**Background**

Factories that assemble, pack and load machines want a compact six-axis industrial arm. It works beside one machine, inside a guarded cell. Operators now do this work by hand, and larger robots don't fit between the machines. The arm is bolted to the cell's floor plate. Its controller and amplifiers stand in a separate cabinet and supply 200 V servo power.

**Goals**

- Carry 7 kg, with the load's centre up to 100 mm ahead of the tool face, in any pose.
- Reach 854 mm from the vertical axis to the wrist centre.
- Turn at least 150° each way about the vertical axis, at 300°/s or more. Turn the tool at least 300° each way, at 550°/s or more.
- Return to a taught point within 0.05 mm.
- Hold its pose and load when power is off, and know its pose when power returns.
- Bring to the tool ten signal lines of 1 A, three switched double-acting air circuits and one unswitched air line. No cable or hose may hang outside the arm.
- Run two shifts a day.

**Constraints**

- About 800 arms a year, in the middle of the market on price.
- Mass at most 45 kg, so that two people or a small hoist can place it.
- The fixed base, without mating plugs, fits a plot 250 mm wide and 320 mm long.
- The floor plate has four M10 threads on a 160 mm square. Two 6 mm locating pins stand 184 mm apart, on a line 66 mm ahead of the square's centre.
- Tools mount to ISO 9409-1-31.5-4-M5.
- Protection IP40, in a dry hall.
- Processes and suppliers are open.

---

**What the stretched arm asks**

The worst static case is the arm stretched level. The load's centre is then 780 + 80 + 100 = 960 mm from the shoulder axis J2, so the payload alone asks 7 × 9.81 × 0.96 = 66 N m. With the weight of the links I estimate 139 N m at J2 and 63 N m at the elbow, J3. At the wrist bend J5 the payload asks 7 × 9.81 × 0.18 = 12.4 N m. The forearm roll J4 sees the same when the wrist is bent square.

Gravity doesn't turn the vertical axis J1, but it tilts its bearing. I estimate 155 N m at rest and 450 N m at most.

Repeatability chooses the gears. A planetary gear with 3 arcminutes of backlash would let the wrist move 0.75 mm at 855 mm. Strain-wave gears have practically none, so all six axes use them.

**Dividing 854 mm**

J2 stands 75 mm ahead of J1. The upper arm is 365 mm long. The wrist centre lies 405 mm ahead of J3 and 90 mm above it, which is √(405² + 90²) = 415 mm. Together that gives 855 mm.

Putting J2 straight above J1 would simplify the shoulder. The links would then have to be 75 mm longer, and the payload would add 7 × 9.81 × 0.075 = 5 N m at J2. That is more than the J2 drive is rated for.

**One upper arm, on the left**

An upper arm with a cheek on each side would be stiffer. But motor, plate and reducer of J2 lie in line across the shoulder, from 98 mm right of the middle to 101 mm left. A right cheek would stand outside all that and close the motor's way out. So the arm is one hollow beam on the left, carried by the crossed roller bearing in the J2 reducer. The one in the J3 reducer carries the forearm. The forearm comes back to the middle plane.

**Six drives against their loads**

Rated torque is motor torque × ratio × 0.75, limited by the gear.

- J1: 400 W, 80:1, gives 76 N m, and 229 N m at peak. Its bearing allows 650 N m of tilt.
- J2: 600 W, 100:1, gives 143 N m against 139. A 400 W motor would give 95, and a size 25 gear is rated at 82, so both lose.
- J3: 400 W, 80:1, gives 76 N m against 63.
- J4: 100 W, belt and 50:1, about 79:1 in all, gives 19 N m against 12.4 and a little for the wrist.
- J5: 100 W, 80:1, gives 19 N m against the same.
- J6: 50 W, 50:1, gives 6 N m. That holds 7 kg up to 87 mm off the tool's axis.

At 375°/s the J1 motor runs at 5,000 rpm. At 660°/s the J6 motor runs at 5,500, and slightly faster while J5 bends, because that turns its mitre gears too.

All six motors have spring brakes. J2's must hold 139 / 100 = 1.4 N m. J1's works only against a push, since nothing pulls it round, but without it the arm could be turned by hand. So J1 and J3 have the same motor. Its brake makes it 29 mm longer, and in the base 19 mm stay free under it.

**A free bore through the forearm**

A motor in line with J4 would be simplest, but it would fill the only way for wires and hoses. The J4 motor therefore sits beside the axis and drives a hollow reducer by belt. A steel tube of 18 mm bore lines the hole, with acetal bell mouths at both ends.

The J5 and J6 motors could sit behind the elbow and drive through nested shafts, which would fill the same bore. They lie across the fork instead, 144 and 96 mm behind J5. Their 1.1 kg costs J3 about 3 N m. Belts under the side covers drive both axes, and J6 turns the corner through mitre gears. Belt and mitre errors come before the reducers, which divide them by 50 or more.

**Steel bolts on cast aluminium**

Eight M8 screws on a 55 mm circle join the J2 output to the arm. At 25 kN each they grip with 0.15 × 8 × 25,000 × 0.0275 = 825 N m, against a peak of 430. Each head alone would press on the casting with 25,000 / 69 = 360 MPa, more than A356 bears. A hard steel ring 3 mm thick spreads the load. J1 and J3 have such rings too.

**Stops for jogging, not for crashes**

J2 and J3 have steel blocks with urethane buffers, 2° beyond the working range. J1 has a bolt, and at J5 the nose meets the fork. J4 and J6 are limited by software only. The controller has to slow every axis before its limit, because the buffers aren't sized for a run at full speed. If that fails at J1, J2 or J3, the arm could break through toward people at the fence, so safety-rated monitoring of position and speed must stop it first. It is still missing: whether these encoders can serve it, or others are needed, has to be worked out.

**Castings, covers and the rest**

Base, shoulder, upper arm, elbow housing, fork and wrist body are sand cast in A356. Milling the fork from solid would start from a 6 kg block and turn most of it into chips. Die casting can't draw steel cores out of these closed hollows, and 800 a year is few for its tools. Sand cores make the hollows, with nominal walls of 4 to 6 mm. Most machined faces get at least 2 mm of stock, and the sides about 1.2° of draft.

Eight ABS covers close most of the openings. They are moulded because their skins are domed or continue the castings' curves. Motor plates and bearing carriers are aluminium: turned, milled where the outline isn't round, or cut from sheet where a belt needs slots. Brackets are laser-cut steel.

Motors, belts, bearings, valves and connectors are bought. The gear sets have catalogue lengths but sit in housings to our drawing, which ties us to one supplier.

**Wires that roll, then twist**

The harness lies in a rolling loop round each of J1, J2 and J3, tied on both sides of the joint. Through J4 it twists. 190° over 288 mm is 660° per metre, and the screened pair bears 820. The hoses twist over 450 mm, which is 422° per metre of 450 allowed.

Three double-solenoid valves and their manifold sit under the outlets on the fork, so only two hoses run through the arm. Three lithium cells in the base keep the encoders' turn counts. A new pack goes on a spare header before the old one comes off.

**Building and servicing it**

The J1 drive goes into the base from above, and the harness is laid round it while the ring is open. The shoulder is bolted on through its back opening. The upper arm is wired on the bench, then bolted to J2 and J3 through the openings under its covers. The J4 drive slides into the elbow as a unit. Fork, valves, wrist and wrist motors follow, and the covers come last.

The harness parts at plugs in the shoulder and the elbow. The J4 belt is tensioned behind a side plate, but a new one means taking the forearm off.

**Check against the brief**

- Payload: met at rest, where the estimated load asks at most 1.39 of the J2 motor's 1.91 N m. Lifting it, with the gear's losses, takes 97 % of J2's rated torque, so continuous work with full load is to be tested.
- Reach: met, 854.9 mm.
- Turning range: met, ±170° at J1 and ±360° at the tool.
- Speed: geared for 375 and 660°/s; to be tested. But 5,000 rpm, which J2 also reaches at its 300°/s, is above the 4,800 that catalogues allow greased size 32 gears. Unless the supplier permits it, J1 and J2 must run 4 % slower, which leaves J1 360°/s, where 300 are needed.
- Repeatability: to be tested.
- Holding without power: to be tested with the bought brakes, one on each axis. With the two wires of J1's brake the base's main socket needs 56 contacts. An insert with 55 would be one short, so it has 61.
- Pose at power-on: met while the cells last. Three of about 1.2 Ah feed the encoders' 0.3 mA for 12,000 hours without power.
- Signals and air: met as far as the fork, with ten lines, six switched outlets and one straight one, all led inside. Missed from there to the tool: past the last two joints, the user's leads hang outside. Only a hollow, larger wrist would cure that, so I ask the buyer whether they may hang there.
- Two shifts a day: to be tested. Above all the hoses in the rolling loops need it. One hose lies still in the fork on 10 mm, where 12 is usual; its run must be widened to that. The gears' life isn't shown, and has to be worked out from the mean torque and speed of the buyer's work.
- Mass: met, 38 kg.
- Plot: met, 214 × 274 mm over the sockets.
- Floor plate and tool face: met. The M10 screws reach 14 mm into the plate.
- IP40: missed. The running gaps are 1 mm, the size of the test wire, so they leave no margin. They must become narrower; how much has to be worked out from tolerances and the joints' tilt under load, or the rims will rub.
- Price: not costed. Quotes for castings, gears and motors have to show whether it fits the middle of the market.

The model that follows has no such monitoring, no narrower gaps, no wider hose run in the fork and no hollow wrist. I won't release it without the monitoring, the narrower gaps, the wider hose run, and either the buyer's consent to the hanging leads or a hollow wrist.

design.py (build123d, millimetres) builds the pieces and their assembly, and ends with product, the parts list, where each made piece names the folder of its shop programs. Its other words: bodies: what moves as one, the first standing still; joins: how the copies of a body hold; joints: a tree, each at 0 in the pose drawn; couples: gears, screws, belts and cables; order: each copy with the way it comes from, and how far; show: about six seconds of the product at work; stands: false if it is held, hung or bolted down; mounted: what a wall, door or bench holds; yearly: how many are made in a year; spec: the ratings, loads, sizes and flows of such a product; drives: what moves each axis; tools: tool points with their payload; unit: two parts of one bought reducer or screw; harnesses: wires and cables with their ends, holds and runs, cut to length. Part 1 of 5:

FILE: design.py
"""Six-axis compact industrial arm: 7 kg payload, 854 mm reach, a brake on every axis.

Each link is drawn in its own frame: X forward, Y to the robot's left, Z up, the origin on the axis that moves it.
Castings part across Y. Round pieces are drawn about Z. It works bolted down, in a guarded cell.
"""
import math
from collections import defaultdict, namedtuple
from functools import cache

from build123d import *


# ---------------------------------------------------------------- axes
POSE = {"J1": -57, "J2": -28, "J3": 127, "J4": 0, "J5": 18, "J6": 0}  # J3 counts from the stretched arm
RANGE = {"J1": (-170, 170), "J2": (-100, 135), "J3": (-119, 169), "J4": (-190, 190), "J5": (-120, 120), "J6": (-360, 360)}
SPEED = {"J1": 375, "J2": 300, "J3": 375, "J4": 410, "J5": 410, "J6": 660}
J2_X, J2_Z = 75, 335
ARM_L = 365
J4_Z = 90
FOREARM_L = 405
SEAM_X = 218  # J3 to the rolling seam
FLANGE_X = 80
SEAM_Y = 67  # where shoulder and elbow end toward the upper arm
GAP = 1  # between links that turn on each other

# ---------------------------------------------------------------- shop sizes
STOCK = 2  # on cast faces that are machined
DRAFT = 1.2
LEAD = 0.5  # lead-in chamfer
EDGE_BREAK = 0.3  # the mill breaks the cut edges that a hand meets by so much
PLAY = 0.03  # off the diameter of a spigot in an H7 bore
SLIP = 0.15  # off the diameter of a spigot that only places a whole drive
PRESS, SMALL_PRESS = 0.01, 0.008  # interference of a bearing ring, and on a 6 k5 shaft; more would take up the balls' play
SLIDE = 0.02  # play of a bearing ring or a dowel that goes in and comes out by hand
GRIP = 0.02  # a dowel is pressed into a hole that is reamed so much under size
DOWEL_FLOAT = 1  # the pilot alone centres a reducer or the tool flange: their dowels lie in radial slots, so much longer than wide
COVER_WALL, COVER_GAP = 2.5, 0.5
COVE, BOSS_DRAFT = COVER_WALL / 2, 3  # inside the covers: the radius of the corners, the draft of the screw bosses
SLIM_COVE, SLIM_DRAFT = 0.7, 2  # where a boss stands against the rim, and more would sink the skin
PITCH = {2: 0.4, 2.5: 0.45, 3: 0.5, 4: 0.7, 5: 0.8, 6: 1, 8: 1.25, 10: 1.5, 12: 1.75}
CLEAR = {2: 2.4, 2.5: 2.9, 3: 3.4, 4: 4.5, 5: 5.5, 6: 6.6, 8: 9}
CAP_HEAD = {2: (3.8, 1.5), 2.5: (4.5, 2), 3: (5.5, 2.5), 4: (7, 3), 5: (8.5, 4), 6: (10, 5), 8: (13, 6), 10: (16, 8)}  # ISO 4762: head, key
PAN_HEAD = {3: (5.6, 2.4), 4: (8, 3.1)}  # ISO 7045: head, height
WASHER = {4: (4.3, 9, 0.8), 10: (10.5, 20, 2)}  # ISO 7089: bore, outside, thickness
LOCK_WASHER, NUT_M4 = (4.3, 8, 0.5), (7, 3.2)  # DIN 6797 A; ISO 4032: flats, height

# ---------------------------------------------------------------- drives
Reducer = namedtuple("Reducer", "size d flange body_d body length out_d pcd screws screw out_pcd out_screws out_screw pilot spline cup hub_d hub bore pin race roller")
SIZE_32 = Reducer(32, 112, 51, 112, 51, 54, 72, 101, 8, 5, 55, 8, 8, 86, 14, 38, 26, 22, 14, 5, 72, 5)
SIZE_25 = Reducer(25, 86, 42, 86, 42, 45, 56, 77, 8, 4, 42, 8, 6, 66, 10, 32, 26, 22, 14, 5, 56, 4)
SIZE_20 = Reducer(20, 70, 8, 58, 21.5, 24, 42, 62, 8, 3, 27, 6, 4, 52, 5, 16, 14, 15, 6, 3, 42, 2.2)
SIZE_14 = Reducer(14, 51, 18, 41, 30, 30.5, 30, 45.5, 6, 2.5, 17, 6, 4, 38, 6, 24, 14, 13, 6, 3, 30, 2.4)
# J1 has the races of an 80 x 120 crossed roller bearing: 2080 N m static, 650 allowed in use. The arm tilts it with 155 N m at rest and 450 at most.
WAIST_32 = SIZE_32._replace(d=132, body_d=132, pcd=121, pilot=84, race=99, roller=6.1)
CUP_BOSS_D, CUP_BOSS, CUP_PIN_R = 24.5, (21.5, 24.5), 9.8  # the J6 cup's boss, to which the tool flange is screwed and dowelled
CUP_PIN_DEPTH = 5.5  # in the flange, so that the dowels end 0.5 under the seat of the screw heads
CLAMP_RING_T = 3  # hard ring under the output bolts of J1 to J3
DOWEL_DEPTH = {2: 3, 2.5: 5, 3: 4, 4: 6, 5: 8}  # in each of two pieces
LONG_DOWEL = 30  # through a third piece between them
PLATE_PIN = (-SIZE_32.pcd / 2, 0)
Motor = namedtuple("Motor", "watts torque square stator brake encoder socket pilot pilot_h pcd screw shaft shaft_l amps")
MOTOR_J1 = Motor(400, 1.27, 60, 62, 29, 24, 18, 50, 3, 70, 5, 14, 30, 2.6)  # J3 has it too: the stretched arm with its payload, whose centre may lie 100 mm from the flange, asks 63 of 76 N m there
MOTOR_J2 = MOTOR_J1._replace(watts=600, torque=1.91, stator=80, amps=4.2)  # and 139 N m at J2: 78 % of the gear's rating, and at rest 73 % of the motor's
MOTOR_J45 = Motor(100, 0.32, 40, 45, 27, 18, 7, 30, 2.5, 46, 4, 8, 17.5, 1.0)
MOTOR_J6 = MOTOR_J45._replace(watts=50, torque=0.16, stator=38, amps=0.6)
RATIO = {"J1": 80, "J2": 100, "J3": 80, "J4": 50, "J5": 80, "J6": 50}
# Rated and peak torque. J2, J3 and J6 have the high-torque sets of their sizes, J5 the short cup.
GEAR_TORQUE = {"J1": (118, 304), "J2": (178, 433), "J3": (82, 178), "J4": (25, 56), "J5": (24, 51), "J6": (7, 23)}
EFFICIENCY = 0.75
SOCKET_H, SOCKET_Y = 3, 8  # motor sockets: above the cap's side, off its middle
DRIVE_FLAT, END_SCREW, END_THREAD = 1, 5, 10  # a 14 mm shaft drives its wave generator by a flat, and holds it by a screw in its end
PLUG, PLUG_WAY = 12, 14  # that screw is reached through the reducer's output, so the motor comes out to the rear
FLAT = 0.5  # flat for a set screw
PLATE_T, PLATE_SPIGOT_D, PLATE_SPIGOT_H = 12, 88, 3  # motor plates of J1 to J3
MOTOR_WELL_D, MOTOR_WELL = 83.5, {WAIST_32: 10, SIZE_32: 10, SIZE_25: 6}  # the motor sits so deep in its plate
PLATE_HEAD_SINK = 5.5  # the J1 plate's bolts lie under its reducer
PILOT_H = 2  # spigots that centre a reducer, at its input and its output
MOTOR_FLANGE = 6
SEAL_D, SEAL_W = 24, 5
CORD, GROOVE_W, GROOVE_H = 1.5, 2, 1.2  # O-ring under the reducer
THIN_CORD, THIN_W, THIN_H = 1, 1.2, 0.8  # O-rings of the wrist, each in a step at the mouth of a pilot
J5_SEAL, SMALL_SEAL = (8, 15, 3), (6, 10, 2)  # lip seals between the wrist's grease and its belts
WALL_Y, WALL_T = 28, 12  # the wall that carries the J2 or J3 drive
HOLLOW_D, HOLLOW_FLANGE, HOLLOW_PCD, HOLLOW_BODY, HOLLOW_DEPTH, HOLLOW_OUT = 95, 8, 84, 74, 25.5, 19  # hollow reducer, size 20
HOLLOW_BORE, HOLLOW_SHAFT, HOLLOW_OUT_D, HOLLOW_OUT_PCD = 21, 26, 62, 46
HOLLOW_IN, HOLLOW_IN_D, HOLLOW_IN_PCD, HOLLOW_REAR_PCD = 31.5, 34, 27.5, 52
BELT_PITCH, BELT_W, BELT_BACK, BELT_LAND = 3, 6, 0.85, 0.38  # HTD 3M
BELT_TOOTH = [(0.35, 1.1), (0.75, 0.7), (0.9, 0)]
BELT_TEETH = {"J4": 56, "J5": 121, "J6": 90}
SMALL_TEETH, LARGE_TEETH = 24, 38
TOOTH_GAP_H, TOOTH_GAP_R, TOOTH_FLANK, TOOTH_TIP_R = 1.3, 0.95, 10, 0.3  # HTD 3M groove: depth, radius of its floor, flank angle, radius at the tips
PULLEY_HUB_D, PULLEY_HUB, PULLEY_FLANGE_D, PULLEY_FLANGE, PULLEY_FACE, PULLEY_Z = 16, 6, 26, 0.75, 7, 3
BELT_Z = PULLEY_Z + PULLEY_HUB + PULLEY_FLANGE + PULLEY_FACE / 2  # middle of a belt above its motor's flange
BELT_TILT = {"J4": 10, "J5": 9.5, "J6": 13.5}
BRACKET_T, BRACKET_EAR, BRACKET_W, BRACKET_PITCH, BRACKET_SLOT, SPACER_L = 3, 28, 34, 24, 3, 20
MITRE_M, MITRE_TEETH, MITRE_FACE, MITRE_BACK, MITRE_HUB_D, MITRE_SET = 0.8, 20, 3.5, 19.5, 14, 15.5
MITRE_KEY, WAVE_KEY, MOTOR_KEY = 13.5, 7.8, 9  # middles of the keys: from the gear's apex, the reducer's seat, the motor's flange
SMALL_BEARING, CHEEK_BEARING, SEAM_BEARING = (6, 13, 5), (50, 65, 7), (60, 78, 10)  # 686, 6810, 6812
FLOAT = 1  # the reducers locate J4 and J5; the seam bearing's outer ring is free by so much, the cheek bearing's lies in a through bore
KEY_W, KEY_L, KEY_SINK, KEY_RISE, SPRING_PIN = 2, 8, 1.2, 1, 2  # DIN 6885 A 2 x 2 x 8 in the wrist drives' hubs: 45 MPa at the peak; ISO 8752 pin at J5: 8 N m for 0.85
# The J2 and J3 stops are blocks on the reducers' faces, with a urethane buffer keyed into each end. At the drive's peak a buffer bears 15 MPa (J3: 14),
# under the resting, loaded arm 4.5. It takes up 10 J (J3: 2.5); jogging or sinking on a released brake brings 1 J (J3: 0.5).
Stop = namedtuple("Stop", "inner outer height span buffer screw_r screw_l sink guard")  # radii, height, degrees, a buffer's thickness, the two screws, the guard's height
STOPS = {SIZE_32: Stop(45.5, 60, 40, 66, 10, 51.5, 40, 8, 40), SIZE_25: Stop(35, 44, 37, 37, 4, 38.5, 45, 0, 43)}
STOP_MARGIN, STOP_SCREW_TURN, STOP_THREAD, STOP_PIN, STOP_LUG = 2, 9, 9, 5, 2  # degrees past the range; the lug begins so far above the reducer's face
BEAD_D, BEAD_SINK = 4, 1.2  # on a buffer's back
STOP_GUARD_GAP, STOP_GUARD_WALL, STOP_GUARD_GRIP = 0.6, 1.8, 7.5

# ---------------------------------------------------------------- base
FOOT, FOOT_R, FOOT_H, FOOT_SEAT = 200, 20, 21, 14
BOLT_PITCH, BOLT_HOLE, BOLT_L = 160, 12, 30
BED_Z = BOLT_L - WASHER[10][2] - FOOT_SEAT  # the foot lies on the site's bed plate, whose threads take the four bolts
BOLT_SEAT_D = 80  # each corner is stepped down in an arc
PIN_X, PIN_PITCH = 66, 184
RELIEF_W, RELIEF_H = 90, 3
BASE_H, BARREL_R, SKIRT_R, FLARE_Z = 203, 99, 107, (160, 192)
BASE_WALL, BASE_FLOOR, COLUMN_R = 6, 15, 58
COLUMN_H = BASE_H + GAP + PILOT_H - WAIST_32.length - PLATE_T - MOTOR_WELL[WAIST_32] + PLATE_SPIGOT_H
BOTTOM_D, BOTTOM_T, BOTTOM_SEAT, BOTTOM_PCD, BOTTOM_WAY = 122, 2, 6, 109, 90  # plate under the J1 motor
BOX_X, BOX_W, BOX_H, BOX_RIM = -142, 110, 123, 12
BOX_TAPER, BOX_BLEND = 3, 25  # its sides widen by so much toward the barrel, and blend into it
STOP_X, STOP_BOSS = -117, 11  # the J1 stop bolt, and the metal round it
PANEL_T = 3
PANEL_SCREWS = [(y, z) for y in (-49, 49) for z in (12, 63, 114)]
Socket = namedtuple("Socket", "y z d length flange pitch")
MAIN_SOCKET, USER_SOCKET = Socket(14, 84, 43, 22, 52, 42), Socket(14, 34, 30, 12, 36, 28)
AIR_INLETS, INLET_D, EARTH_AT = [(-29, 28), (-29, 52)], 14, (-29, 96)
TRAY_POSTS = [(-64, -4, 80), (-64, -4, 97)]  # bosses on the column
BASE_STAY = (68, 205)  # on the floor: radius and angle
TRAY_W, TRAY_Z, TRAY_T = 84, (60, 110), 3
BOARD_AT, BOARD_W, BOARD_H, BOARD_T, BOARD_LIFT = (-26, 85), 32, 50, 1.6, 6
BOARD_HOLES = [(-11, -20), (11, 20)]
PACK_AT, PACK_W, PACK_H, PACK_PITCH, CELL_D, CELL_L = (22, 85), 36, 50, 16, 14.5, 25

# ---------------------------------------------------------------- shoulder
SKIRT_Z = BASE_H + GAP
SKIRT_TOP, DECK_Z, TORSO_W = 256, 272, 132
DRUM_R, DRUM_END_R, DRUM_END, COLLAR_R, COLLAR_Y = 72.5, 70.5, -100, 83, (44, 60)
SLOPE = 47  # the back, tangent to the drum
SHOULDER_WALL, SHOULDER_FLOOR, SHOULDER_BOSS = 5.5, 9, 14
THROAT = [(232, 103, (89, 51), (51, 89)), (252, 106.5, (93, 54), (57, 87)), (270, 113, (104, 59), (65, 88)), (290, 128, (121, 68), (72, 90))]  # z, front, two points of the flank
CHIN_Z, CHIN = (226, 268), [(45, 95, 109), (66.4, 81, 100)]  # where the throat ends at the seam: y, x below, x above
PAD_X, PAD_Y, PAD_Z, PAD_L, PAD_H, PAD_PITCH = -15, 110, 229, 52, 27, 30
EYE_THREAD, EYE_BOSS = 16, 24  # for the 13 mm shank of a DIN 580 M8 eye bolt
LUG_X, LUG_W, LUG_BLEND = 124, 20, 4
BACK_HATCH, BACK_COVER_W, HATCH_SINK = (-150, 20), 88, 5  # along the slope from its tangent point
BACK_SCREWS = [(s, y) for s in (-138, -22) for y in (-38, 38)]
BACK_FRAME_T, BACK_WAY_R = 9.5, (20, 35)  # the frame under the cover leads the torque of J1 round its opening: thickness, lower and upper corners
RING_TIE = -8  # from here up the slope, the ring that carries the J2 drive is one with that frame
LID_RIM, LID_SINK, LID_CROWN, LID_SEAT = 5.5, 4, 3, 9  # round covers in the drums' ends
CABLE_SLOT = (-88, 10, 21, 50)  # x, y, width, length
FLOOR_STAY, WALL_STAY = (-72.5, 4), (62, 222)  # x, y on the floor; radius and angle about J2
PLUG_PAD, PLUG_PAD_H, SHOULDER_EARTH = (-57, 23), 7, (-139, -25)  # the plug bracket's pad on the floor; the earth screw under the back cover

# ---------------------------------------------------------------- upper arm
# Outlines across Y: y at J2, y at J3, radius at J2, radius at J3, front edge, back edge
ARM_LEVELS = [(98, 98, 75, 60, 78, -43), (108, 108, 85, 69.5, 88, -52), (145, 136, 80, 61, 83, -41), (168, 156, 59, 46, 70, -24), (172, 160, 43, 30, 50, -8)]
ARM_BLENDS = [8, 10, 8, 6, 25]
ARM_PARTING, ARM_WALL = 111, 5
DISH_X, DISH_Y, DISH_R = 3, 170.7, 32  # shallow dish in the lower cover, which runs out toward the elbow
Hub = namedtuple("Hub", "z r ring_r seat cover_r reducer neck root well screws window mouth")  # neck and root: cast radii, which the stop passes at 3 mm
LOWER_HUB = Hub(0, 83, 78, 153, 84, SIZE_32, 41, 42.5, 71, [(52, 56), (-22, 73), (-9, -64)], (49, 70), 78)
UPPER_HUB = Hub(ARM_L, 66.5, 62.5, 143, 66, SIZE_25, 31.3, 32.1, 53, [(43, -40), (-23, -54), (-8, 43)], (36, 52), -78)
FAIRING = [(72, 0, 0.95), (84, 0.17, 0.87), (93, 0.43, 0.76), (99.5, 0.9, 0.6)]  # y, shift and radius as shares of the hub's radius
NECK_FLOOR, SEAT_T, WINDOW_L = 12, 11, 42  # the seat carries the arm on its neck: 50 MPa beside the window at the peak torque of J1
ARM_EARTH, LUG_T = (60, 128), 1  # earth screw under the lower cover: radius and angle; its ring lug

# ---------------------------------------------------------------- elbow
BEAM_Y, BEAM_H, BEAM_WALL = (-65, 57), 105, 4
PARTING_Y = sum(BEAM_Y) / 2
BEVEL_W, BEVEL_TOP, BEVEL_LOW, BEVEL_R = 13, 15, 9, 10
BACK_X, BACK_R, BACK_TURN, BACK_END = 112, 170, 55, -44  # the back curves down to the drum
CARRIER_T = 8
BEAM_END = SEAM_X - GAP - CARRIER_T
GUSSET_X, GUSSET_SLOPE, GUSSET_W = 157, 31, 88
DRUM_BLEND, GUSSET_BLEND = 7, 6
ELBOW_R, ELBOW_END_R, ELBOW_END = 67.5, 64, -86
HATCH_TURN, HATCH_L, HATCH_W, HATCH_CROWN = 28, 104, 84, 11
HATCH_WAY, HATCH_SCREWS = (94, 62), [(s, y) for s in (-20, 20) for y in (-36, 36)]
ELBOW_STAYS, ELBOW_PLUGS, ELBOW_EARTHS = [(-35, 20), (-35, -12)], (42, 0), [(42, 21), (42, -21)]  # on ledges at both ends of the hatch
LEDGE_SINK, LEDGE_T = 4, 7
OVAL_TURN, OVAL_L, OVAL_W, OVAL_END_R, OVAL_T, OVAL_PITCH = 51.5, 60, 19, 6.5, 3, 35
SERVICE_AT, SERVICE_L, SERVICE_H, SERVICE_T, SERVICE_WAY = (108, 84), 102, 68, 1.5, (92, 50)  # flush plate over the J4 motor and belt
SERVICE_SCREWS = [(u, v) for u in (-42, 42) for v in (-30, 30)]
CARRIER_SCREWS = [(PARTING_Y + y, J4_Z + z) for y in (-46, 46) for z in (-38, 36)]
J4_SEAT, CARRIER_BOSS_D = 190, 94
CARRIER_PINS = [(BEAM_Y[1] - 5, J4_Z + z) for z in (-22, 22)]
GUARD_D, GUARD_BORE, GUARD_L, FORK_BORE = 20, 18, 96, 36
BUSH_D, BUSH_GRIP, BUSH_L = 25, 4, 9  # bell mouth on each end of the guard tube

# ---------------------------------------------------------------- fork and wrist
FORK_X = SEAM_X - FOREARM_L
FORK_Y, CHEEK_R, FORK_KNEE, FORK_WALL, FORK_REAR = (-50, 42), 46, -100, 4, 12
SIDE_COVER_H, SIDE_COVER_SWELL, SWELL_X, SIDE_COVER_WALL = 9, 6, (-55, -128), 2
SIDE_SCREWS = [(41, 0), (-58, 44), (-58, -44), (-180, 45), (-180, -45)]
WRIST_R, WRIST_W, NOSE_D, NOSE_X = 41, 60, 65, (52, 68, 73)
NOSE_PCD, NOSE_STEP_D, NOSE_HEAD_SINK, NOSE_HEAD_WELL = 58, 51, 2, 5.3
NOSE_ANGLES = [side + 22.5 * k for side in (90, 270) for k in range(-3, 4)]
NOSE_PIN_TURN = sum(NOSE_ANGLES[3:5]) / 2
CHEEK_Y = WRIST_W / 2 + GAP
J5_SEAT, J5_CARRIER_D, J5_CARRIER_T, J5_CARRIER_FLAT, J5_CARRIER_PCD, J5_HEAD_SINK = -40, 83, 6, 36.5, 77, 3.2
J5_SEAL_BOSS_D, J5_SEAL_TOP = 19, 3
J5_SHOULDER_D, J5_END_PLAY = 11, 0.2  # shoulders in the carrier and in the reducer's output keep the input shaft's two bearings, with so much play
BELT_ROOM = 2  # beside each edge of a wrist belt
RIB_T, RIB_X, RIB_Z, PULLEY_RIB_R = 1.3, -45, 26, 18  # ribs that keep the fork covers off the pulleys
J5_PIN, CHEEK_RELIEF = (0, J5_CARRIER_PCD / 2), 1.5  # the cheeks are cast back round their two machined faces
CHEEK_SEAT, TRUNNION_BORE, TRUNNION_PCD, CROSS_SEAT = CHEEK_Y, 35, 42, 38
J6_SEAT, J6_CARRIER_T, J6_BEARING_X, HUB_D = 38, 5, 30, 18
J6_CARRIER_STEP_D = 40  # clear of the heads of the reducer's screws
SHAFT_L, CROSS_SHAFT_L, SHAFT_COLLAR = 30, 31, 1.2  # pulley shafts
TOOL_D, TOOL_RECESS_D, TOOL_RECESS, TOOL_PCD, TOOL_THREAD, TOOL_PIN = 40, 20, 6, 31.5, 8, 7  # ISO 9409-1-31.5-4-M5
FLANGE_SEAL = (40, 47, 4)
HAND_SOCKET_AT, DECK_TOP, DECK_UNDER = (-111, -25), 50.5, 45.5
HAND_FLANGE, HAND_FLANGE_T, HAND_PITCH, HAND_WAY = 28, 2, 21, 16
CLAMP_AT = (-165, 20)  # thread in the fork's underside
DRIVER_WAY, BLANK_X, BLANK_L = 8, -55.5, 5  # ways to the J4 bolts, and the plugs that shut them
ZERO_NOTCH_W, ZERO_NOTCH_L, ZERO_NOTCH_H, ZERO_NOTCH_R, ZERO_PIN = 40, 8, 9, 4.5, 4
ZERO_PIN_AT = ((ZERO_NOTCH_W - ZERO_PIN) / 2, ZERO_NOTCH_H - ZERO_NOTCH_R - BEAM_H / 2)  # a pin put into the carrier here touches the notch's left flank at J4 = 0, and nowhere else in the range
VALVE_X, VALVE_Y, PORT_PITCH, LINE_AT = (-81, -91.5, -102), 5, 9, (-114, 18)
VALVE_W, VALVE_L, VALVE_H, VALVE_SCREW_PITCH = 10, 68, 18, 30
MANIFOLD_X, MANIFOLD_Y, MANIFOLD_H = (-120, -75.5), (-13.5, 24.5), 14
OUTLETS = [(x, VALVE_Y + side * PORT_PITCH) for x in VALVE_X for side in (-1, 1)]
STAY_T, STAY_W, STAY_FOOT, STAY_TOE, STAY_NECK = 1.5, 20, 10, 4, 4  # harness stays and plug brackets
STAY_SCREWS = [(0, -5), (0, 5)]  # a stay's two ties stand as far apart
SHORT_STAY, LONG_STAY = (22, 0), (28, -26)  # depth, and how far the ties stand beside the screws
TIE_SLOT, TIE_BRIDGE = (5, 2), 5
PLUGS_W, PLUG_ROWS, PLUG_RIM, PLUG_H, PIN_STEP = 60, (12, 24, 36), 6, 7.2, 3  # Micro-Fit housings snap into the brackets' windows
BRACKET_ROWS = {"shoulder": 3, "elbow": 2}
PAIRS = {"signals": (10, -11.2, 0), "wrist motors": (6, 17.2, 0), "bus": (3, -5, 1), "elbow motors": (7, 3, 2)}  # pins in each of two lines, y, row
UNIONS, UNION_D, UNION_L, UNION_NUT = [(12.8, -PLUG_ROWS[1]), (24.2, -PLUG_ROWS[1])], 8, 26, (10, 3)
TONGUE_Y, TONGUE_W, TONGUE_L, TONGUE_TIE = 18.5, 10, 46, 41  # a bracket's tongue, with a waist for a tie

X, Y, Z = Vector(1, 0, 0), Vector(0, 1, 0), Vector(0, 0, 1)
ON_FACE = (Align.CENTER, Align.CENTER, Align.MIN)


# ================================================================ sketch and feature helpers
def sin(angle):
    return math.sin(math.radians(angle))


def cos(angle):
    return math.cos(math.radians(angle))


def tan(angle):
    return math.tan(math.radians(angle))


def polar(r, angle):
    return r * cos(angle), r * sin(angle)


def ring(pcd, count):
    """A bolt circle whose holes straddle the x axis."""
    return [polar(pcd / 2, (k + 0.5) * 360 / count) for k in range(count)]


def square(pitch):
    return [(x * pitch / 2, y * pitch / 2) for x, y in ((1, 1), (-1, 1), (-1, -1), (1, -1))]


def level(z, side=1, x=0, y=0):
    return Plane((x, y, z), X, Z * side)


def across(y, side=1, x=0, z=0):
    return Plane((x, y, z), X, Y * side)


def ahead(x, side=1, y=0, z=0):
    return Plane((x, y, z), Y, X * side)


def side_view(y):
    """Sketch plane at y whose coordinates are x and z."""
    return across(y, -1)


def on(plane, spots=((0, 0),)):
    return [plane.from_local_coords(tuple(spot)) for spot in spots]


def outline(corners, plane=Plane.XY):
    """A face through corners (u, v) or (u, v, radius)."""
    with BuildSketch() as sketch:
        with BuildLine():
            Polyline(*[corner[:2] for corner in corners], close=True)
        make_face()
        for u, v, radius in (corner for corner in corners if len(corner) == 3):
            fillet(sketch.vertices().sort_by_distance((u, v, 0))[0], radius)
    return plane * sketch.face()


def oblong(u0, u1, v0, v1, radius=0, plane=Plane.XY):
    return outline([(u, v, radius) if radius else (u, v) for u, v in ((u0, v0), (u1, v0), (u1, v1), (u0, v1))], plane)


def centred(length, width, radius, plane):
    return oblong(-length / 2, length / 2, -width / 2, width / 2, radius, plane)


def disc(d, plane=Plane.XY, bore=0):
    return plane * Face(Wire.make_circle(d / 2), [Wire.make_circle(bore / 2)] if bore else [])


def prism(face, way):
    return Solid.extrude(face, way)


def turned(profile, plane=Plane.XY):
    """A profile of (radius, height) or (radius, height, fillet) revolved about the plane's normal."""
    with BuildPart() as body:
        revolve(outline(profile, Plane.XZ), Axis.Z)
    return plane * body.solid()


def rod(d, z0, z1, plane=Plane.XY, draft=0):
    """A round bar along the plane's normal; with draft it narrows from z0 to z1."""
    return turned([(0, z0), (d / 2, z0), (d / 2 - abs(z1 - z0) * tan(draft), z1), (0, z1)], plane)


def tube(bore, d, z0, z1, edge=0.2):
    inner, outer = bore / 2, d / 2
    return turned([(inner, z0), (outer - edge, z0), (outer, z0 + edge), (outer, z1 - edge), (outer - edge, z1), (inner, z1)])


def drafted(corners, y0, parting, y1, edge=0):
    """A side outline, widest at the parting, drawn out both ways with draft; edge rounds its two rims."""
    middle = outline(corners).outer_wire()
    rims = [side_view(y) * Face(middle.offset_2d(-abs(y - parting) * tan(DRAFT), Kind.INTERSECTION) if y != parting else middle) for y in (y0, parting, y1)]
    with BuildPart() as body:
        loft(rims, ruled=True)
        if edge:
            fillet(body.edges().group_by(Axis.Y)[0] + body.edges().group_by(Axis.Y)[-1], edge)
    return body.solid()


def blended(body, other, radius, above=-math.inf):
    """Two cast bodies in one, with a fillet where they meet."""
    with BuildPart() as both:
        add(body)
        add(other)
        fillet([edge for edge in new_edges(body, other, combined=both.part) if edge.center().Z > above], radius)
    return both.part


def rim_of(body, face):
    """The edges of a lofted body that lie on one of its sections."""
    return [edge for edge in body.edges() if face.outer_wire().distance_to(edge @ 0.5) < 0.01]


# A machined feature. out points away from the metal. Holes (drill, tap, ream, bore: a fit with a lead-in, sink: a plain
# recess, back: a spot face on the far side) start at their spots; a face or pocket is a floor with depth of stock above it,
# a groove or keyway the same, one cutter or key wide, and a slot the same on the far side.
Cut = namedtuple("Cut", "name kind out where d depth")


def holes(name, kind, plane, d, depth, spots=((0, 0),)):
    return Cut(name, kind, plane.z_dir, on(plane, spots), d, depth)


def dowel_holes(plane, d, *spots, play=-GRIP, depth=0):
    return holes("dowel hole", "ream", plane, d + play, depth or DOWEL_DEPTH[d] + 0.5 * (play > 0), spots)


def hole_profile(kind, d, depth):
    r = d / 2
    if kind == "tap":
        core, floor = r - PITCH[d] / 2, depth + 2 * PITCH[d]
        return [(0, 0), (r, 0), (r, -depth), (core, -depth), (core, -floor), (0, -floor - core * tan(20))]
    if kind == "ream":
        return [(0, 0), (r, 0), (r, -depth), (r - 0.1, -depth), (r - 0.1, -depth - 0.6), (0, -depth - 0.6 - (r - 0.1) * tan(20))]
    if kind == "bore":
        return [(0, 0), (r + LEAD, 0), (r, -LEAD), (r, -depth), (0, -depth)]
    return [(0, 0), (r, 0), (r, -depth), (0, -depth - r * tan(20) * (kind == "drill"))]


def removed(cut):
    """The metal that a feature takes away."""
    if cut.kind in ("face", "pocket", "groove", "keyway"):
        return [prism(floor, cut.out * cut.depth) for floor in cut.where]
    if cut.kind == "slot":
        return [prism(floor, cut.out * -cut.depth) for floor in cut.where]
    hole = turned(hole_profile(cut.kind, cut.d, cut.depth))
    return [Plane(spot, z_dir=cut.out) * hole for spot in cut.where]


# ================================================================ base
BASE_STAY_SEAT = Plane((*polar(*BASE_STAY), BASE_FLOOR), (*polar(1, BASE_STAY[1]), 0), Z)


def connector_box():
    rear, root = BOX_X - STOCK - 1, math.degrees(math.asin((BOX_W / 2 + BOX_TAPER) / BARREL_R))
    flank = [(rear - 1, BOX_W / 2), (*polar(BARREL_R, 180 - root), BOX_BLEND), polar(BARREL_R - 0.5, 170 - root)]
    with BuildPart() as box:
        add(drafted([(rear, -1), (-60, -1), (-60, BOX_H + 9), (rear, BOX_H + 1)], -BARREL_R, 0, BARREL_R))
        extrude(outline(flank + [(x, -y, *radius) for x, y, *radius in flank[::-1]], level(-STOCK)), amount=BASE_H, dir=Z, mode=Mode.INTERSECT)
        fillet([edge for edge in box.edges() if edge.center().Z > BOX_H - 5 and abs(edge.center().Y) > BOX_W / 2], 3)
    return box.part


@cache
def base_blank():
    half, low = FOOT / 2, -2 * STOCK
    with BuildPart() as foot:
        add(drafted([(-half - 0.5, low), (half + 0.5, low), (half + 0.5, FOOT_H, 3), (-half - 0.5, FOOT_H, 3)], -half - 1, 0, half + 1))
        extrude(oblong(-half - 1, half + 1, -half, half, FOOT_R, level(low - 1)), amount=2 * FOOT_H, dir=Z, mode=Mode.INTERSECT)
    with BuildPart() as blank:
        add(turned([(0, 5), (BARREL_R, 5), (BARREL_R, FLARE_Z[0], 120), (SKIRT_R, FLARE_Z[1], 10), (SKIRT_R, BASE_H + STOCK), (0, BASE_H + STOCK)]))
        add(foot.part)
        add(connector_box())
        add(drafted([(STOP_X - STOP_BOSS, BASE_H + STOCK - 0.5), (STOP_X - STOP_BOSS, 182, 4), (-90, 174), (-90, BASE_H + STOCK - 0.5)], -STOP_BOSS, 0, STOP_BOSS, 3))  # boss of the J1 stop
    return blank.part


@cache
def base_core():
    """The ring where the harness rolls round J1, the column that holds the motor, and the box."""
    top, bore = BASE_H + 2 * STOCK, PLATE_SPIGOT_D / 2 - STOCK
    wide, side = BARREL_R - BASE_WALL, BOX_W / 2 - BOX_RIM
    with BuildPart() as core:
        add(turned([(0, BASE_FLOOR), (COLUMN_R - 7, BASE_FLOOR, 4), (COLUMN_R - 7, COLUMN_H - 24, 4), (bore, COLUMN_H - 15), (bore, COLUMN_H + STOCK), (COLUMN_R, COLUMN_H + STOCK),
                    (COLUMN_R, BASE_FLOOR, 5), (wide, BASE_FLOOR, 5), (wide, FLARE_Z[0], 100), (SKIRT_R - BASE_WALL, FLARE_Z[1] + 1, 10), (SKIRT_R - BASE_WALL, top), (0, top)]))
        extrude(oblong(-side, side, BASE_FLOOR + 0.5, BOX_H - BOX_RIM + 1, 5, ahead(BOX_X - 3 * STOCK)), amount=74, dir=X)
        extrude(oblong(-side - 6, side + 6, BASE_FLOOR + 0.5, BOX_H - 5, 5, ahead(BOX_X + BOX_RIM)), amount=58, dir=X)
        extrude(oblong(-16, 30, 22, 72, 8, ahead(-COLUMN_R - 2)), amount=24, dir=X)  # window to the motor's plugs
        for x, y, z in TRAY_POSTS:
            add(rod(13, -STOCK, 13, ahead(x, 1, y, z), -3), mode=Mode.SUBTRACT)
    return core.part


def base_cuts():
    half, rear, under = FOOT / 2, ahead(BOX_X), level(RELIEF_H)
    return [
        Cut("foot", "face", -Z, [oblong(BOX_X - 4, half + 1, -half - 1, half + 1)], 0, 2 * STOCK + 0.5),
        Cut("relief between the four pads", "pocket", -Z, [oblong(BOX_X - 16, half + 13, -RELIEF_W / 2, RELIEF_W / 2, 11, under), oblong(-RELIEF_W / 2, RELIEF_W / 2, -half - 12, half + 12, 11, under),
                                                          oblong(BOX_X - 16, -half - 1, -BOX_W / 2 - 12, BOX_W / 2 + 12, 11, under)], 20, RELIEF_H),
        holes("seat of the bottom plate", "sink", level(0, -1), BOTTOM_D + 2 * COVER_GAP, BOTTOM_SEAT),
        holes("way of the J1 motor", "sink", level(BOTTOM_SEAT, -1), BOTTOM_WAY, BASE_FLOOR - BOTTOM_SEAT + 1),
        holes("threads for the bottom plate", "tap", level(BOTTOM_SEAT, -1), 4, 7.5, ring(BOTTOM_PCD, 4)),
        Cut("threads for the stay", "tap", -Z, on(BASE_STAY_SEAT.offset(RELIEF_H - BASE_FLOOR), STAY_SCREWS), 4, BASE_FLOOR - RELIEF_H + 2),
        holes("holes for the M10 bolts", "drill", level(0, -1), BOLT_HOLE, FOOT_H + 1, square(BOLT_PITCH)),
        holes("reference holes 6 H7", "ream", level(0, -1), 6, FOOT_H + 1, [(PIN_X, side * PIN_PITCH / 2) for side in (-1, 1)]),
        Cut("top rim", "face", Z, [disc(2 * SKIRT_R + 2, level(BASE_H), 2 * SKIRT_R - 14), oblong(STOP_X - 12, -SKIRT_R + 2, -12, 12, 0, level(BASE_H))], 20, STOCK + 0.5),
        Cut("top of the column", "face", Z, [disc(2 * COLUMN_R + 1, level(COLUMN_H), PLATE_SPIGOT_D - 5)], 20, STOCK + 0.5),
        holes("seat of the motor plate", "bore", level(COLUMN_H), PLATE_SPIGOT_D, 19),
        holes("threads for the J1 drive", "tap", level(COLUMN_H), SIZE_32.screw, 13.5, ring(SIZE_32.pcd, SIZE_32.screws)),
        dowel_holes(level(COLUMN_H), SIZE_32.pin, PLATE_PIN, play=SLIDE),
        holes("thread for the J1 stop", "tap", level(BASE_H), 8, 15, [(STOP_X, 0)]),
        Cut("bolt seats", "slot", -Z, [disc(BOLT_SEAT_D, level(FOOT_SEAT, 1, *corner)) for corner in square(FOOT + 1)], BOLT_SEAT_D, FOOT_H - FOOT_SEAT + 1),
        Cut("face of the box", "face", -X, [oblong(-BOX_W / 2 - 1, BOX_W / 2 + 1, 0, BOX_H + 3, 0, rear)], 0, STOCK + 1.5),
        Cut("threads for the panel", "tap", -X, on(rear, PANEL_SCREWS), 4, 8),
        Cut("bosses on the column", "sink", -X, [Vector(post) - X * (STOCK + 0.5) for post in TRAY_POSTS], 16, STOCK + 0.5),
        Cut("threads in the bosses", "tap", -X, [Vector(post) for post in TRAY_POSTS], 4, 8),
    ]


def make_base():
    with BuildPart() as base:
        add(base_blank())
        add(base_core(), mode=Mode.SUBTRACT)
        for cut in base_cuts():
            add(removed(cut), mode=Mode.SUBTRACT)
    return base.part


# ================================================================ shoulder
J2_AXIS = across(0, 1, J2_X, J2_Z)
BACK_OUT = Vector(-sin(SLOPE), 0, cos(SLOPE))
BACK_SEAT = Plane(J2_AXIS.origin + BACK_OUT * (DRUM_R - HATCH_SINK), (cos(SLOPE), 0, sin(SLOPE)), BACK_OUT)
WALL_STAY_SEAT = Plane(*on(across(WALL_Y, -1, J2_X, J2_Z), [polar(*WALL_STAY)]), (cos(WALL_STAY[1]), 0, sin(WALL_STAY[1])), Y)


def ledge(seat, s0, s1, y0, y1):
    """A cast shelf in a hatch, with its stock."""
    return prism(oblong(s0, s1, y0, y1, 3, seat.offset(STOCK - LEDGE_SINK)), seat.z_dir * -(STOCK + LEDGE_T))


def torso(inset=0):
    """The wedge between skirt and drum."""
    top = J2_AXIS.origin + BACK_OUT * (DRUM_R - 0.3 - inset)
    low = SKIRT_TOP - 20
    with BuildPart() as wedge:
        add(drafted([(top.X - (top.Z - low + 30) / tan(SLOPE), low - 30), (J2_X + 60, low - 30), (J2_X + 60, J2_Z), (J2_X, top.Z), (top.X, top.Z)],
                    inset - TORSO_W / 2, 0, TORSO_W / 2 - inset, 16 - inset))
        add(rod(2 * (SKIRT_R - 6.5 - inset), low, 2 * J2_Z), mode=Mode.INTERSECT)
    return wedge.part


def throat():
    """The blend from the skirt's front into the underside of the drum."""
    sections = []
    for z, front, flank, rear in THROAT:
        points = [(front, 0), flank, rear, (15, 55), (0, 0), (15, -55), (rear[0], -rear[1]), (flank[0], -flank[1])]
        sections.append(Face(Wire([Edge.make_spline([Vector(x, y, z) for x, y in points[4:] + points[:4]], periodic=True, parameters=list(range(9)))])))
    with BuildPart() as blend:
        loft(sections)
    return blend.part


def shoulder_drum():
    return turned([(0, DRUM_END), (DRUM_END_R, DRUM_END, 4), (DRUM_R, 0), (DRUM_R - 1, COLLAR_Y[0], 12), (COLLAR_R, COLLAR_Y[1], 4), (COLLAR_R, SEAM_Y + STOCK), (0, SEAM_Y + STOCK)], J2_AXIS)


@cache
def shoulder_blank():
    low = SKIRT_Z - 2 * STOCK
    lug = drafted([(100, low - 5), (LUG_X, low - 5), (LUG_X, 217, 8), (100, 243)], -LUG_W / 2, 0, LUG_W / 2, 1.5).split(level(low - 1))  # of the J1 stop
    with BuildPart() as blank:
        add(blended(turned([(0, low - 1), (SKIRT_R, low - 1), (SKIRT_R - 1.5, SKIRT_TOP, 14), (TORSO_W / 2 - 6, DECK_Z), (0, DECK_Z)]), lug, LUG_BLEND, SKIRT_Z))
        extrude(outline([(-120, low + 120 * tan(1)), (0, low), (120, low + 120 * tan(1)), (120, DECK_Z + 1), (-120, DECK_Z + 1)], ahead(-120)), amount=250, dir=X, mode=Mode.INTERSECT)  # draft
        add(throat())
        add(rod(2 * COLLAR_R + 11, SEAM_Y - 0.5, SKIRT_R + 5, J2_AXIS, -6), mode=Mode.SUBTRACT)  # room for the arm's hub
        loft([outline([(60, CHIN_Z[0]), (below, CHIN_Z[0]), (above, CHIN_Z[1]), (60, CHIN_Z[1])], side_view(y)) for y, below, above in CHIN], ruled=True)
        add(torso())
        add(shoulder_drum())
        for side in (-1, 1):  # pads for the transport eyes
            loft([across(side * y, side, PAD_X, PAD_Z) * Face(Wire([Edge.make_ellipse(PAD_L / 2 + grow, PAD_H / 2 + grow)])) for y, grow in ((94, 1.5), (PAD_Y + STOCK, 0))])
    return blank.part


@cache
def shoulder_core():
    """The room for the J2 drive and the harness."""
    wall, floor = SHOULDER_WALL, SKIRT_Z + SHOULDER_FLOOR
    mouth, bore = DRUM_END_R - LID_RIM - LID_SEAT, DRUM_END_R - wall + 0.5
    (s0, s1), (lower, upper), half = BACK_HATCH, BACK_WAY_R, BACK_COVER_W / 2 - 8.5
    opening = outline([(s0 + 6, -half, lower), (s1 - 6, -half, upper), (s1 - 6, half, upper), (s0 + 6, half, lower)], BACK_SEAT.offset(HATCH_SINK + STOCK))
    with BuildPart() as web:
        extrude(oblong(J2_X - 28, 2 * J2_X, floor - 2, J2_Z + DRUM_R, 0, side_view(WALL_Y - WALL_T + 3)), amount=6, dir=Y)
        extrude(oblong(RING_TIE, s1 + 16, WALL_Y - WALL_T, WALL_Y + STOCK, 0, BACK_SEAT.offset(1.5 - BACK_FRAME_T)), amount=14, dir=-BACK_OUT)
        add(rod(SIZE_32.d + 5, WALL_Y - WALL_T, WALL_Y + STOCK, J2_AXIS))
        extrude(oblong(-9, 6.5, -STAY_W / 2 - 1, STAY_W / 2 + 1, 4, WALL_STAY_SEAT.offset(STOCK - 0.5)), amount=WALL_T, dir=-Y)
        add(rod(PLATE_SPIGOT_D - 2 * STOCK, 0, SEAM_Y, J2_AXIS), mode=Mode.SUBTRACT)
    with BuildPart() as core:
        add(turned([(0, SKIRT_Z - 3 * STOCK), (19, SKIRT_Z - 3 * STOCK), (19, SKIRT_Z + SHOULDER_BOSS + STOCK), (37, SKIRT_Z + SHOULDER_BOSS + STOCK), (52, floor, 10), (SKIRT_R - wall, floor, 4),
                    (SKIRT_R - 1.5 - wall, SKIRT_TOP - 4, 9), (TORSO_W / 2 - 8, DECK_Z - wall), (0, DECK_Z - wall)]))
        add(rod(2 * (COLLAR_R + wall) + 11, SEAM_Y - wall - 2, SKIRT_R + 5, J2_AXIS, -6), mode=Mode.SUBTRACT)
        add(torso(wall))
        add(turned([(0, DRUM_END - STOCK), (mouth, DRUM_END - STOCK), (mouth, DRUM_END + 15), (bore, DRUM_END + 22, 4), (DRUM_R - wall, 0), (DRUM_R - wall - 0.5, COLLAR_Y[0] + 1, 10),
                    (COLLAR_R - wall, COLLAR_Y[1] + 1.5), (COLLAR_R - wall, SEAM_Y + 2 * STOCK), (0, SEAM_Y + 2 * STOCK)], J2_AXIS))
        extrude(oblong(s0 - 4, s1 + 4, -BACK_COVER_W / 2 - 4, BACK_COVER_W / 2 + 4, 14, BACK_SEAT.offset(HATCH_SINK)), amount=HATCH_SINK + BACK_FRAME_T, dir=-BACK_OUT,
                mode=Mode.SUBTRACT)  # frame under the cover
        extrude(opening, amount=HATCH_SINK + BACK_FRAME_T + 2 * STOCK, dir=-BACK_OUT)
        add(ledge(BACK_SEAT, s0, SHOULDER_EARTH[0] + 6, 3 - BACK_COVER_W / 2, SHOULDER_EARTH[1] + 6), mode=Mode.SUBTRACT)
        extrude(centred(14, STAY_W + 2, 5, level(floor + PLUG_PAD_H, 1, *PLUG_PAD)), amount=PLUG_PAD_H + 1, dir=-Z, mode=Mode.SUBTRACT)
        for s, y in BACK_SCREWS:
            add(rod(10, 0, -BACK_FRAME_T - 1.5, BACK_SEAT.shift_origin(BACK_SEAT.from_local_coords((s, y))), 3), mode=Mode.SUBTRACT)
        add(web.part, mode=Mode.SUBTRACT)
        for side in (-1, 1):
            extrude(oblong(PAD_X - 24, PAD_X + 24, PAD_Z - 10, PAD_Z + 10, 8, side_view(side * (PAD_Y - EYE_BOSS))), amount=EYE_BOSS - 5, dir=Y * side, mode=Mode.SUBTRACT)
    return core.part


def lid_screws(end_r):
    return [polar(end_r - LID_RIM - 4, turn) for turn in (90, 210, 330)]


def drum_cuts(x, z, rim_r, end, end_r):
    """The seats of a J2 or J3 drive in its drum, and of the drum's cover."""
    wall, seat, lid = across(WALL_Y, 1, x, z), across(end + LID_SINK, -1, x, z), end_r - LID_RIM
    return [
        Cut("rim at the seam", "face", Y, [disc(2 * rim_r + 1, across(SEAM_Y, 1, x, z), 2 * rim_r - 36)], 20, STOCK + 0.5),
        Cut("face for the motor plate", "pocket", Y, [disc(SIZE_32.d + 2, wall, PLATE_SPIGOT_D - 12)], 20, STOCK + 0.5),
        holes("seat of the motor plate", "bore", wall, PLATE_SPIGOT_D, WALL_T + 1),
        holes("threads for the drive", "tap", wall, SIZE_32.screw, WALL_T + 2, ring(SIZE_32.pcd, SIZE_32.screws)),
        dowel_holes(wall, SIZE_32.pin, PLATE_PIN, play=SLIDE),
        Cut("seat of the drum cover", "pocket", -Y, [disc(2 * (lid + COVER_GAP), seat, 2 * (lid - LID_SEAT - 4))], 20, LID_SINK + 0.5),
        holes("threads for the drum cover", "tap", seat, 4, 7.5, lid_screws(end_r)),
    ]


def shoulder_cuts():
    under, (s0, s1), (x, y, w, length) = level(SKIRT_Z, -1), BACK_HATCH, CABLE_SLOT
    half, (earth_s, earth_y) = BACK_COVER_W / 2 + COVER_GAP, SHOULDER_EARTH
    cuts = [
        Cut("underside", "face", -Z, [oblong(-SKIRT_R - 1, LUG_X + 1, -SKIRT_R - 1, SKIRT_R + 1, 0, level(SKIRT_Z))], 0, 2 * STOCK + 0.5),
        holes("pilot for the J1 output", "bore", under, SIZE_32.out_d, 2),
        holes("middle hole", "sink", under, 42, SHOULDER_BOSS + STOCK + 1),
        holes("holes for the J1 bolts", "drill", under, CLEAR[SIZE_32.out_screw], SHOULDER_BOSS + STOCK + 1, ring(SIZE_32.out_pcd, SIZE_32.out_screws)),
        dowel_holes(level(SKIRT_Z + PILOT_H, -1), SIZE_32.pin, *output_pins(SIZE_32), play=SLIDE),
        holes("seat of the bolt heads", "back", level(SKIRT_Z + SHOULDER_BOSS, -1), 70, STOCK + 1),
        Cut("slot for the harness", "pocket", -Z, [oblong(x - w / 2, x + w / 2, y - length / 2, y + length / 2, 10, level(SKIRT_Z + SHOULDER_FLOOR + 1))], 16, SHOULDER_FLOOR + 1),
        holes("threads for the stay", "tap", level(SKIRT_Z, -1, *FLOOR_STAY), 4, SHOULDER_FLOOR + 2, STAY_SCREWS),
        holes("threads for the plug bracket", "tap", level(SKIRT_Z, -1, *PLUG_PAD), 4, SHOULDER_FLOOR + PLUG_PAD_H + 2, STAY_SCREWS),
        *drum_cuts(J2_X, J2_Z, COLLAR_R, DRUM_END, DRUM_END_R),
        holes("seat of the stay", "sink", WALL_STAY_SEAT.offset(STOCK + 0.5), 25, STOCK + 0.5),
        holes("threads for the stay", "tap", WALL_STAY_SEAT, 4, WALL_T + 1, STAY_SCREWS),
        Cut("thread for a cable clamp", "tap", Y, [Vector(0, SKIRT_R + 0.5, SKIRT_Z + 6)], 4, 7),
    ]
    for side in (1, -1):
        pad = across(side * PAD_Y, side, PAD_X, PAD_Z)
        cuts += [Cut("transport pad", "face", pad.z_dir, [oblong(-PAD_L / 2 - 1, PAD_L / 2 + 1, -PAD_H / 2 - 1, PAD_H / 2 + 1, 0, pad)], 20, STOCK + 0.5),
                 holes("threads for the transport eye", "tap", pad, 8, EYE_THREAD, [(-PAD_PITCH / 2, 0), (PAD_PITCH / 2, 0)])]
    return cuts + [
        Cut("seat of the back cover", "pocket", BACK_OUT, [oblong(s0 - COVER_GAP, s1 + COVER_GAP, -half, half, 12 + COVER_GAP, BACK_SEAT)], 20, HATCH_SINK + 0.5),
        holes("threads for the back cover", "tap", BACK_SEAT, 4, 7.5, BACK_SCREWS),
        Cut("seat of the earth lug", "pocket", BACK_OUT, [oblong(earth_s - 5, earth_s + 12, earth_y - 6, earth_y + 8, 4.5, BACK_SEAT.offset(-LEDGE_SINK))], 8, LEDGE_SINK),
        holes("thread for the earth screw", "tap", BACK_SEAT.offset(-LEDGE_SINK), 4, LEDGE_T + 2, [SHOULDER_EARTH]),
    ]


def make_shoulder():
    with BuildPart() as shoulder:
        add(shoulder_blank())
        add(shoulder_core(), mode=Mode.SUBTRACT)
        for cut in shoulder_cuts():
            add(removed(cut), mode=Mode.SUBTRACT)
    return shoulder.part

# ================================================================ upper arm
def arm_section(y_low, y_high, r_low, r_high, front, back):
    """One outline of the arm: round about both hubs, bowed forward between them."""
    def point(x, z):
        return Vector(x, y_low + (y_high - y_low) * z / ARM_L, z)

    lower = Edge.make_three_point_arc(*[point(*polar(r_low, turn)) for turn in (165, 260, 355)])
    upper = Edge.make_three_point_arc(*[point(r_high * cos(turn), ARM_L + r_high * sin(turn)) for turn in (10, 100, 191)])
    edges = [Edge.make_spline([a @ 1, middle, b @ 0], [a % 1, b % 0]) for a, middle, b in ((lower, point(front, 160), upper), (upper, point(back, 215), lower))]
    return Face(Wire([lower, edges[0], upper, edges[1]]))


@cache
def arm_body(wall=0):
    """The faceted beam of the upper arm, or with a wall the room inside it."""
    shifts = [(1, 0.4), (0.4, 1), (-0.5, 0.95), (-0.95, 0.5), (-1, 0.1)]  # how each outline moves in y and inward
    sections = [arm_section(y0 + dy * wall, y1 + dy * wall, r0 - dr * wall, r1 - dr * wall, front - dr * wall, back + dr * wall)
                for (y0, y1, r0, r1, front, back), (dy, dr) in zip(ARM_LEVELS, shifts)]
    with BuildPart() as body:
        loft(sections, ruled=True)
        if not wall:
            for section, radius in zip(sections, ARM_BLENDS):
                fillet(rim_of(body, section), radius)
    return body.part


def output_y(hub):
    return WALL_Y - PLATE_SPIGOT_H + MOTOR_WELL[hub.reducer] + PLATE_T + hub.reducer.length


def hub_seat(hub):
    """The face under a joint cover, its x toward the cable window."""
    return Plane((0, hub.seat, hub.z), (cos(hub.mouth), 0, sin(hub.mouth)), Y)


def stay_radius(hub):
    return hub.window[1] + STAY_FOOT - STAY_T - 2


STOP_TURN = {"J2": 180, "J3": 135}  # where the stops stand on shoulder and elbow, from X toward Z
LUG_TURN = {"J2": STOP_TURN["J2"] + sum(RANGE["J2"]) / 2 + 180, "J3": STOP_TURN["J3"] - (sum(RANGE["J3"]) / 2 - 90) + 180}
HUBS = {"J2": LOWER_HUB, "J3": UPPER_HUB}


def reducer_face(hub):
    return output_y(hub) - hub.reducer.length + hub.reducer.flange


def stop_lug(joint):
    """The rib on a neck whose flanks meet the stop's buffers flat, past both ends of the range."""
    hub, (low, high) = HUBS[joint], RANGE[joint]
    stop, end = STOPS[hub.reducer], output_y(hub) - PILOT_H - STOCK
    half = (360 - high + low - stop.span) / 2 - STOP_MARGIN
    apex = stop.buffer / sin(half)
    with BuildPart() as lug:
        with BuildSketch(Plane((0, end, hub.z), (cos(LUG_TURN[joint]), 0, sin(LUG_TURN[joint])), Y)):
            Polygon((apex, 0), (apex + hub.r, -hub.r * tan(half)), (apex + hub.r, hub.r * tan(half)), align=None)
            Circle(stop.outer + STOCK, mode=Mode.INTERSECT)
        extrude(amount=reducer_face(hub) + stop.height - end)
    return lug.part


@cache
def arm_blank():
    with BuildPart() as blank:
        add(arm_body())
        for hub in (LOWER_HUB, UPPER_HUB):
            axis = across(0, 1, 0, hub.z)
            add(rod(2 * hub.r, SEAM_Y + GAP - STOCK, ARM_PARTING, axis, -DRAFT))
            loft([disc(2 * hub.r * size, across(y, 1, hub.r * shift * cos(hub.mouth), hub.z + hub.r * shift * sin(hub.mouth))) for y, shift, size in FAIRING])
    return blank.part


def neck_well(hub):
    """The well in which the output bolts are reached."""
    return rod(hub.well, output_y(hub) + NECK_FLOOR + STOCK, ARM_LEVELS[-1][0] + 5, across(0, 1, 0, hub.z), -1.5)


@cache
def arm_core():
    """The hollow of the beam, and the rings where the harness rolls round J2 and J3."""
    with BuildPart() as core:
        add(arm_body(ARM_WALL))
        for hub in (LOWER_HUB, UPPER_HUB):
            axis, face, under = across(0, 1, 0, hub.z), output_y(hub) - 2 - STOCK, hub.seat - SEAT_T
            add(rod(2 * hub.ring_r, SEAM_Y - 2 * STOCK, ARM_PARTING + 2, axis))
            add(turned([(0, face), (hub.neck, face), (hub.root, under, 4), (hub.cover_r + 5, under, 4), (hub.cover_r + 7, 180), (0, 180)], axis), mode=Mode.SUBTRACT)
        add([stop_lug(joint) for joint in HUBS], mode=Mode.SUBTRACT)
    return core.part


def arm_cuts():
    inner, outer = [], []
    for joint, hub in HUBS.items():
        gear, face, seat = hub.reducer, output_y(hub), hub_seat(hub)
        lip, zero = across(face - 2, -1, 0, hub.z), [polar(gear.pcd / 2, LUG_TURN[joint])]
        stop, lug, cutter = STOPS[gear], across(reducer_face(hub) + STOP_LUG, -1, 0, hub.z), 16 if joint == "J2" else 12
        inner += [
            Cut("rim of the hub", "face", -Y, [disc(2 * hub.r + 4, across(SEAM_Y + GAP, -1, 0, hub.z), 2 * hub.r - 16)], 20, STOCK + 0.5),
            Cut("end of the neck", "face", -Y, [disc(2 * (stop.outer + STOCK + 1), lip)], 20, STOCK + 0.5),
            Cut("end of the stop lug", "groove", -Y, [disc(2 * stop.outer + 14, lug, 2 * stop.outer - 18)], 16, STOP_LUG),
            Cut("crest of the stop lug", "groove", -Y, [disc(2 * (stop.outer + cutter), lug.offset(1 - stop.height), 2 * stop.outer)], cutter, stop.height),
            holes("pilot for the reducer's output", "bore", lip, gear.out_d, 2),
            holes("holes for the output bolts", "drill", lip, CLEAR[gear.out_screw], NECK_FLOOR + STOCK + 3, ring(gear.out_pcd, gear.out_screws)),
            holes("way to the reducer's plug", "drill", lip, PLUG_WAY, NECK_FLOOR + STOCK + 3),
            dowel_holes(lip.offset(-PILOT_H), gear.pin, *output_pins(gear), play=SLIDE),
            holes("hole for the zero pin", "ream", lip, STOP_PIN + SLIDE, stop.height, zero),
        ]
        outer += [
            Cut("seat of the joint cover", "pocket", Y, [disc(2 * (hub.cover_r + COVER_GAP), seat, hub.well - 9)], 20, 21),
            holes("seat of the bolt heads", "sink", across(face + NECK_FLOOR + STOCK + 0.5, 1, 0, hub.z), hub.well - 0.4, STOCK + 0.5),
            Cut("cable window", "pocket", Y, [oblong(*hub.window, -WINDOW_L / 2, WINDOW_L / 2, (hub.window[1] - hub.window[0] - 1) / 2, seat.offset(-SEAT_T - 2))], 12, SEAT_T + 2),
            Cut("way of the zero pin", "drill", Y, on(across(hub.seat, -1, 0, hub.z), zero), CLEAR[STOP_PIN], SEAT_T + 2),
            Cut("threads for the cover", "tap", Y, on(across(hub.seat, -1, 0, hub.z), hub.screws), 4, SEAT_T + 1.5),
            holes("threads for the stay", "tap", seat, 4, SEAT_T + 1.5, [(stay_radius(hub), y) for _, y in STAY_SCREWS]),
        ]
    return inner + outer + [Cut("thread for the earth screw", "tap", Y, on(side_view(LOWER_HUB.seat), [polar(*ARM_EARTH)]), 4, SEAT_T + 1.5)]


def make_upper_arm():
    with BuildPart() as arm:
        add(arm_blank())
        add(arm_core(), mode=Mode.SUBTRACT)
        add([neck_well(LOWER_HUB), neck_well(UPPER_HUB)], mode=Mode.SUBTRACT)
        for cut in arm_cuts():
            add(removed(cut), mode=Mode.SUBTRACT)
    return arm.part


# ================================================================ elbow housing
BACK_Z = J4_Z + BEAM_H / 2 - BACK_R


def back_plane(turn, sink):
    """A seat sunk into the elbow's curved back, its x pointing uphill."""
    out = Vector(-sin(turn), 0, cos(turn))
    return Plane(Vector(BACK_X, PARTING_Y, BACK_Z) + out * (BACK_R - sink), (cos(turn), 0, sin(turn)), out)


HATCH_SEAT, OVAL_SEAT = back_plane(HATCH_TURN, HATCH_CROWN), back_plane(OVAL_TURN, 1.5)
SERVICE_SEAT = across(BEAM_Y[0] + SERVICE_T, -1, *SERVICE_AT)


def oval(grow, plane):
    """The pad's outline: two flat arcs, rounded where they meet."""
    rise = OVAL_W / 2 - OVAL_END_R
    r = ((OVAL_L / 2 - OVAL_END_R) ** 2 + rise ** 2) / (2 * rise) + OVAL_END_R
    with BuildSketch() as sketch:
        for side, mode in ((-1, Mode.ADD), (1, Mode.INTERSECT)):
            with Locations(Pos(side * (r - OVAL_W / 2), 0) * Rot(0, 0, 90)):
                Circle(r + grow, mode=mode)
        fillet(sketch.vertices(), OVAL_END_R + grow)
    return plane * sketch.face()


def beam_section(y, inset, front):
    """The forearm's side outline at y, its top and back drawn in by inset."""
    r, floor = BACK_R - inset, J4_Z - BEAM_H / 2 - 10
    arc = [Vector(BACK_X - r * sin(turn), y, BACK_Z + r * cos(turn)) for turn in (0, BACK_TURN / 2, BACK_TURN)]
    corners = [arc[2], Vector(arc[2].X - (arc[2].Z - floor) / tan(BACK_TURN), y, floor), Vector(front, y, floor), Vector(front, y, arc[0].Z), arc[0]]
    return Face(Wire([Edge.make_three_point_arc(*arc), *[Edge.make_line(a, b) for a, b in zip(corners, corners[1:])]]))


@cache
def beam(wall=0, front=BEAM_END + STOCK):
    """The fixed half of the forearm with its bevelled edges, or with a wall the room inside it."""
    (y0, y1), floor, radius = BEAM_Y, J4_Z - BEAM_H / 2, BEVEL_R - wall
    lean, bevel = (PARTING_Y - y0 - BEVEL_W) * tan(DRAFT) + wall, BEVEL_W + wall / 2
    top, low = BEVEL_TOP + wall / 2, floor + BEVEL_LOW + wall / 2
    sections = [beam_section(y, inset, front) for y, inset in ((y0 + wall, top), (y0 + bevel, lean), (PARTING_Y, wall), (y1 - bevel, lean), (y1 - wall, top))]
    right, left = y0 + wall - 0.1, y1 - wall + 0.1
    underside = [(right, 2 * J4_Z), (right, low, radius), (y0 + bevel, floor + lean, radius), (PARTING_Y, floor + wall), (y1 - bevel, floor + lean, radius), (left, low, radius), (left, 2 * J4_Z)]
    with BuildPart() as body:
        loft(sections, ruled=True)
        fillet([edge for k in (0, 1, 3, 4) for edge in rim_of(body, sections[k]) if edge.center().X < front - 1 and edge.center().Z > floor], radius)
        extrude(outline(underside, ahead(BACK_END + wall)), amount=FOREARM_L, dir=X, mode=Mode.INTERSECT)
    return body.part


def gusset(wall=0):
    floor = J4_Z - BEAM_H / 2
    tip, top = GUSSET_X - wall / sin(GUSSET_SLOPE), floor + 24
    corners = [(tip + 24 / tan(GUSSET_SLOPE), top), (tip + 24 / tan(GUSSET_SLOPE), top + 25), (40, top + 25), (20, floor - (tip - 20) * tan(GUSSET_SLOPE))]
    return drafted(corners, PARTING_Y - GUSSET_W / 2 + wall, PARTING_Y, PARTING_Y + GUSSET_W / 2 - wall, 10 - wall)
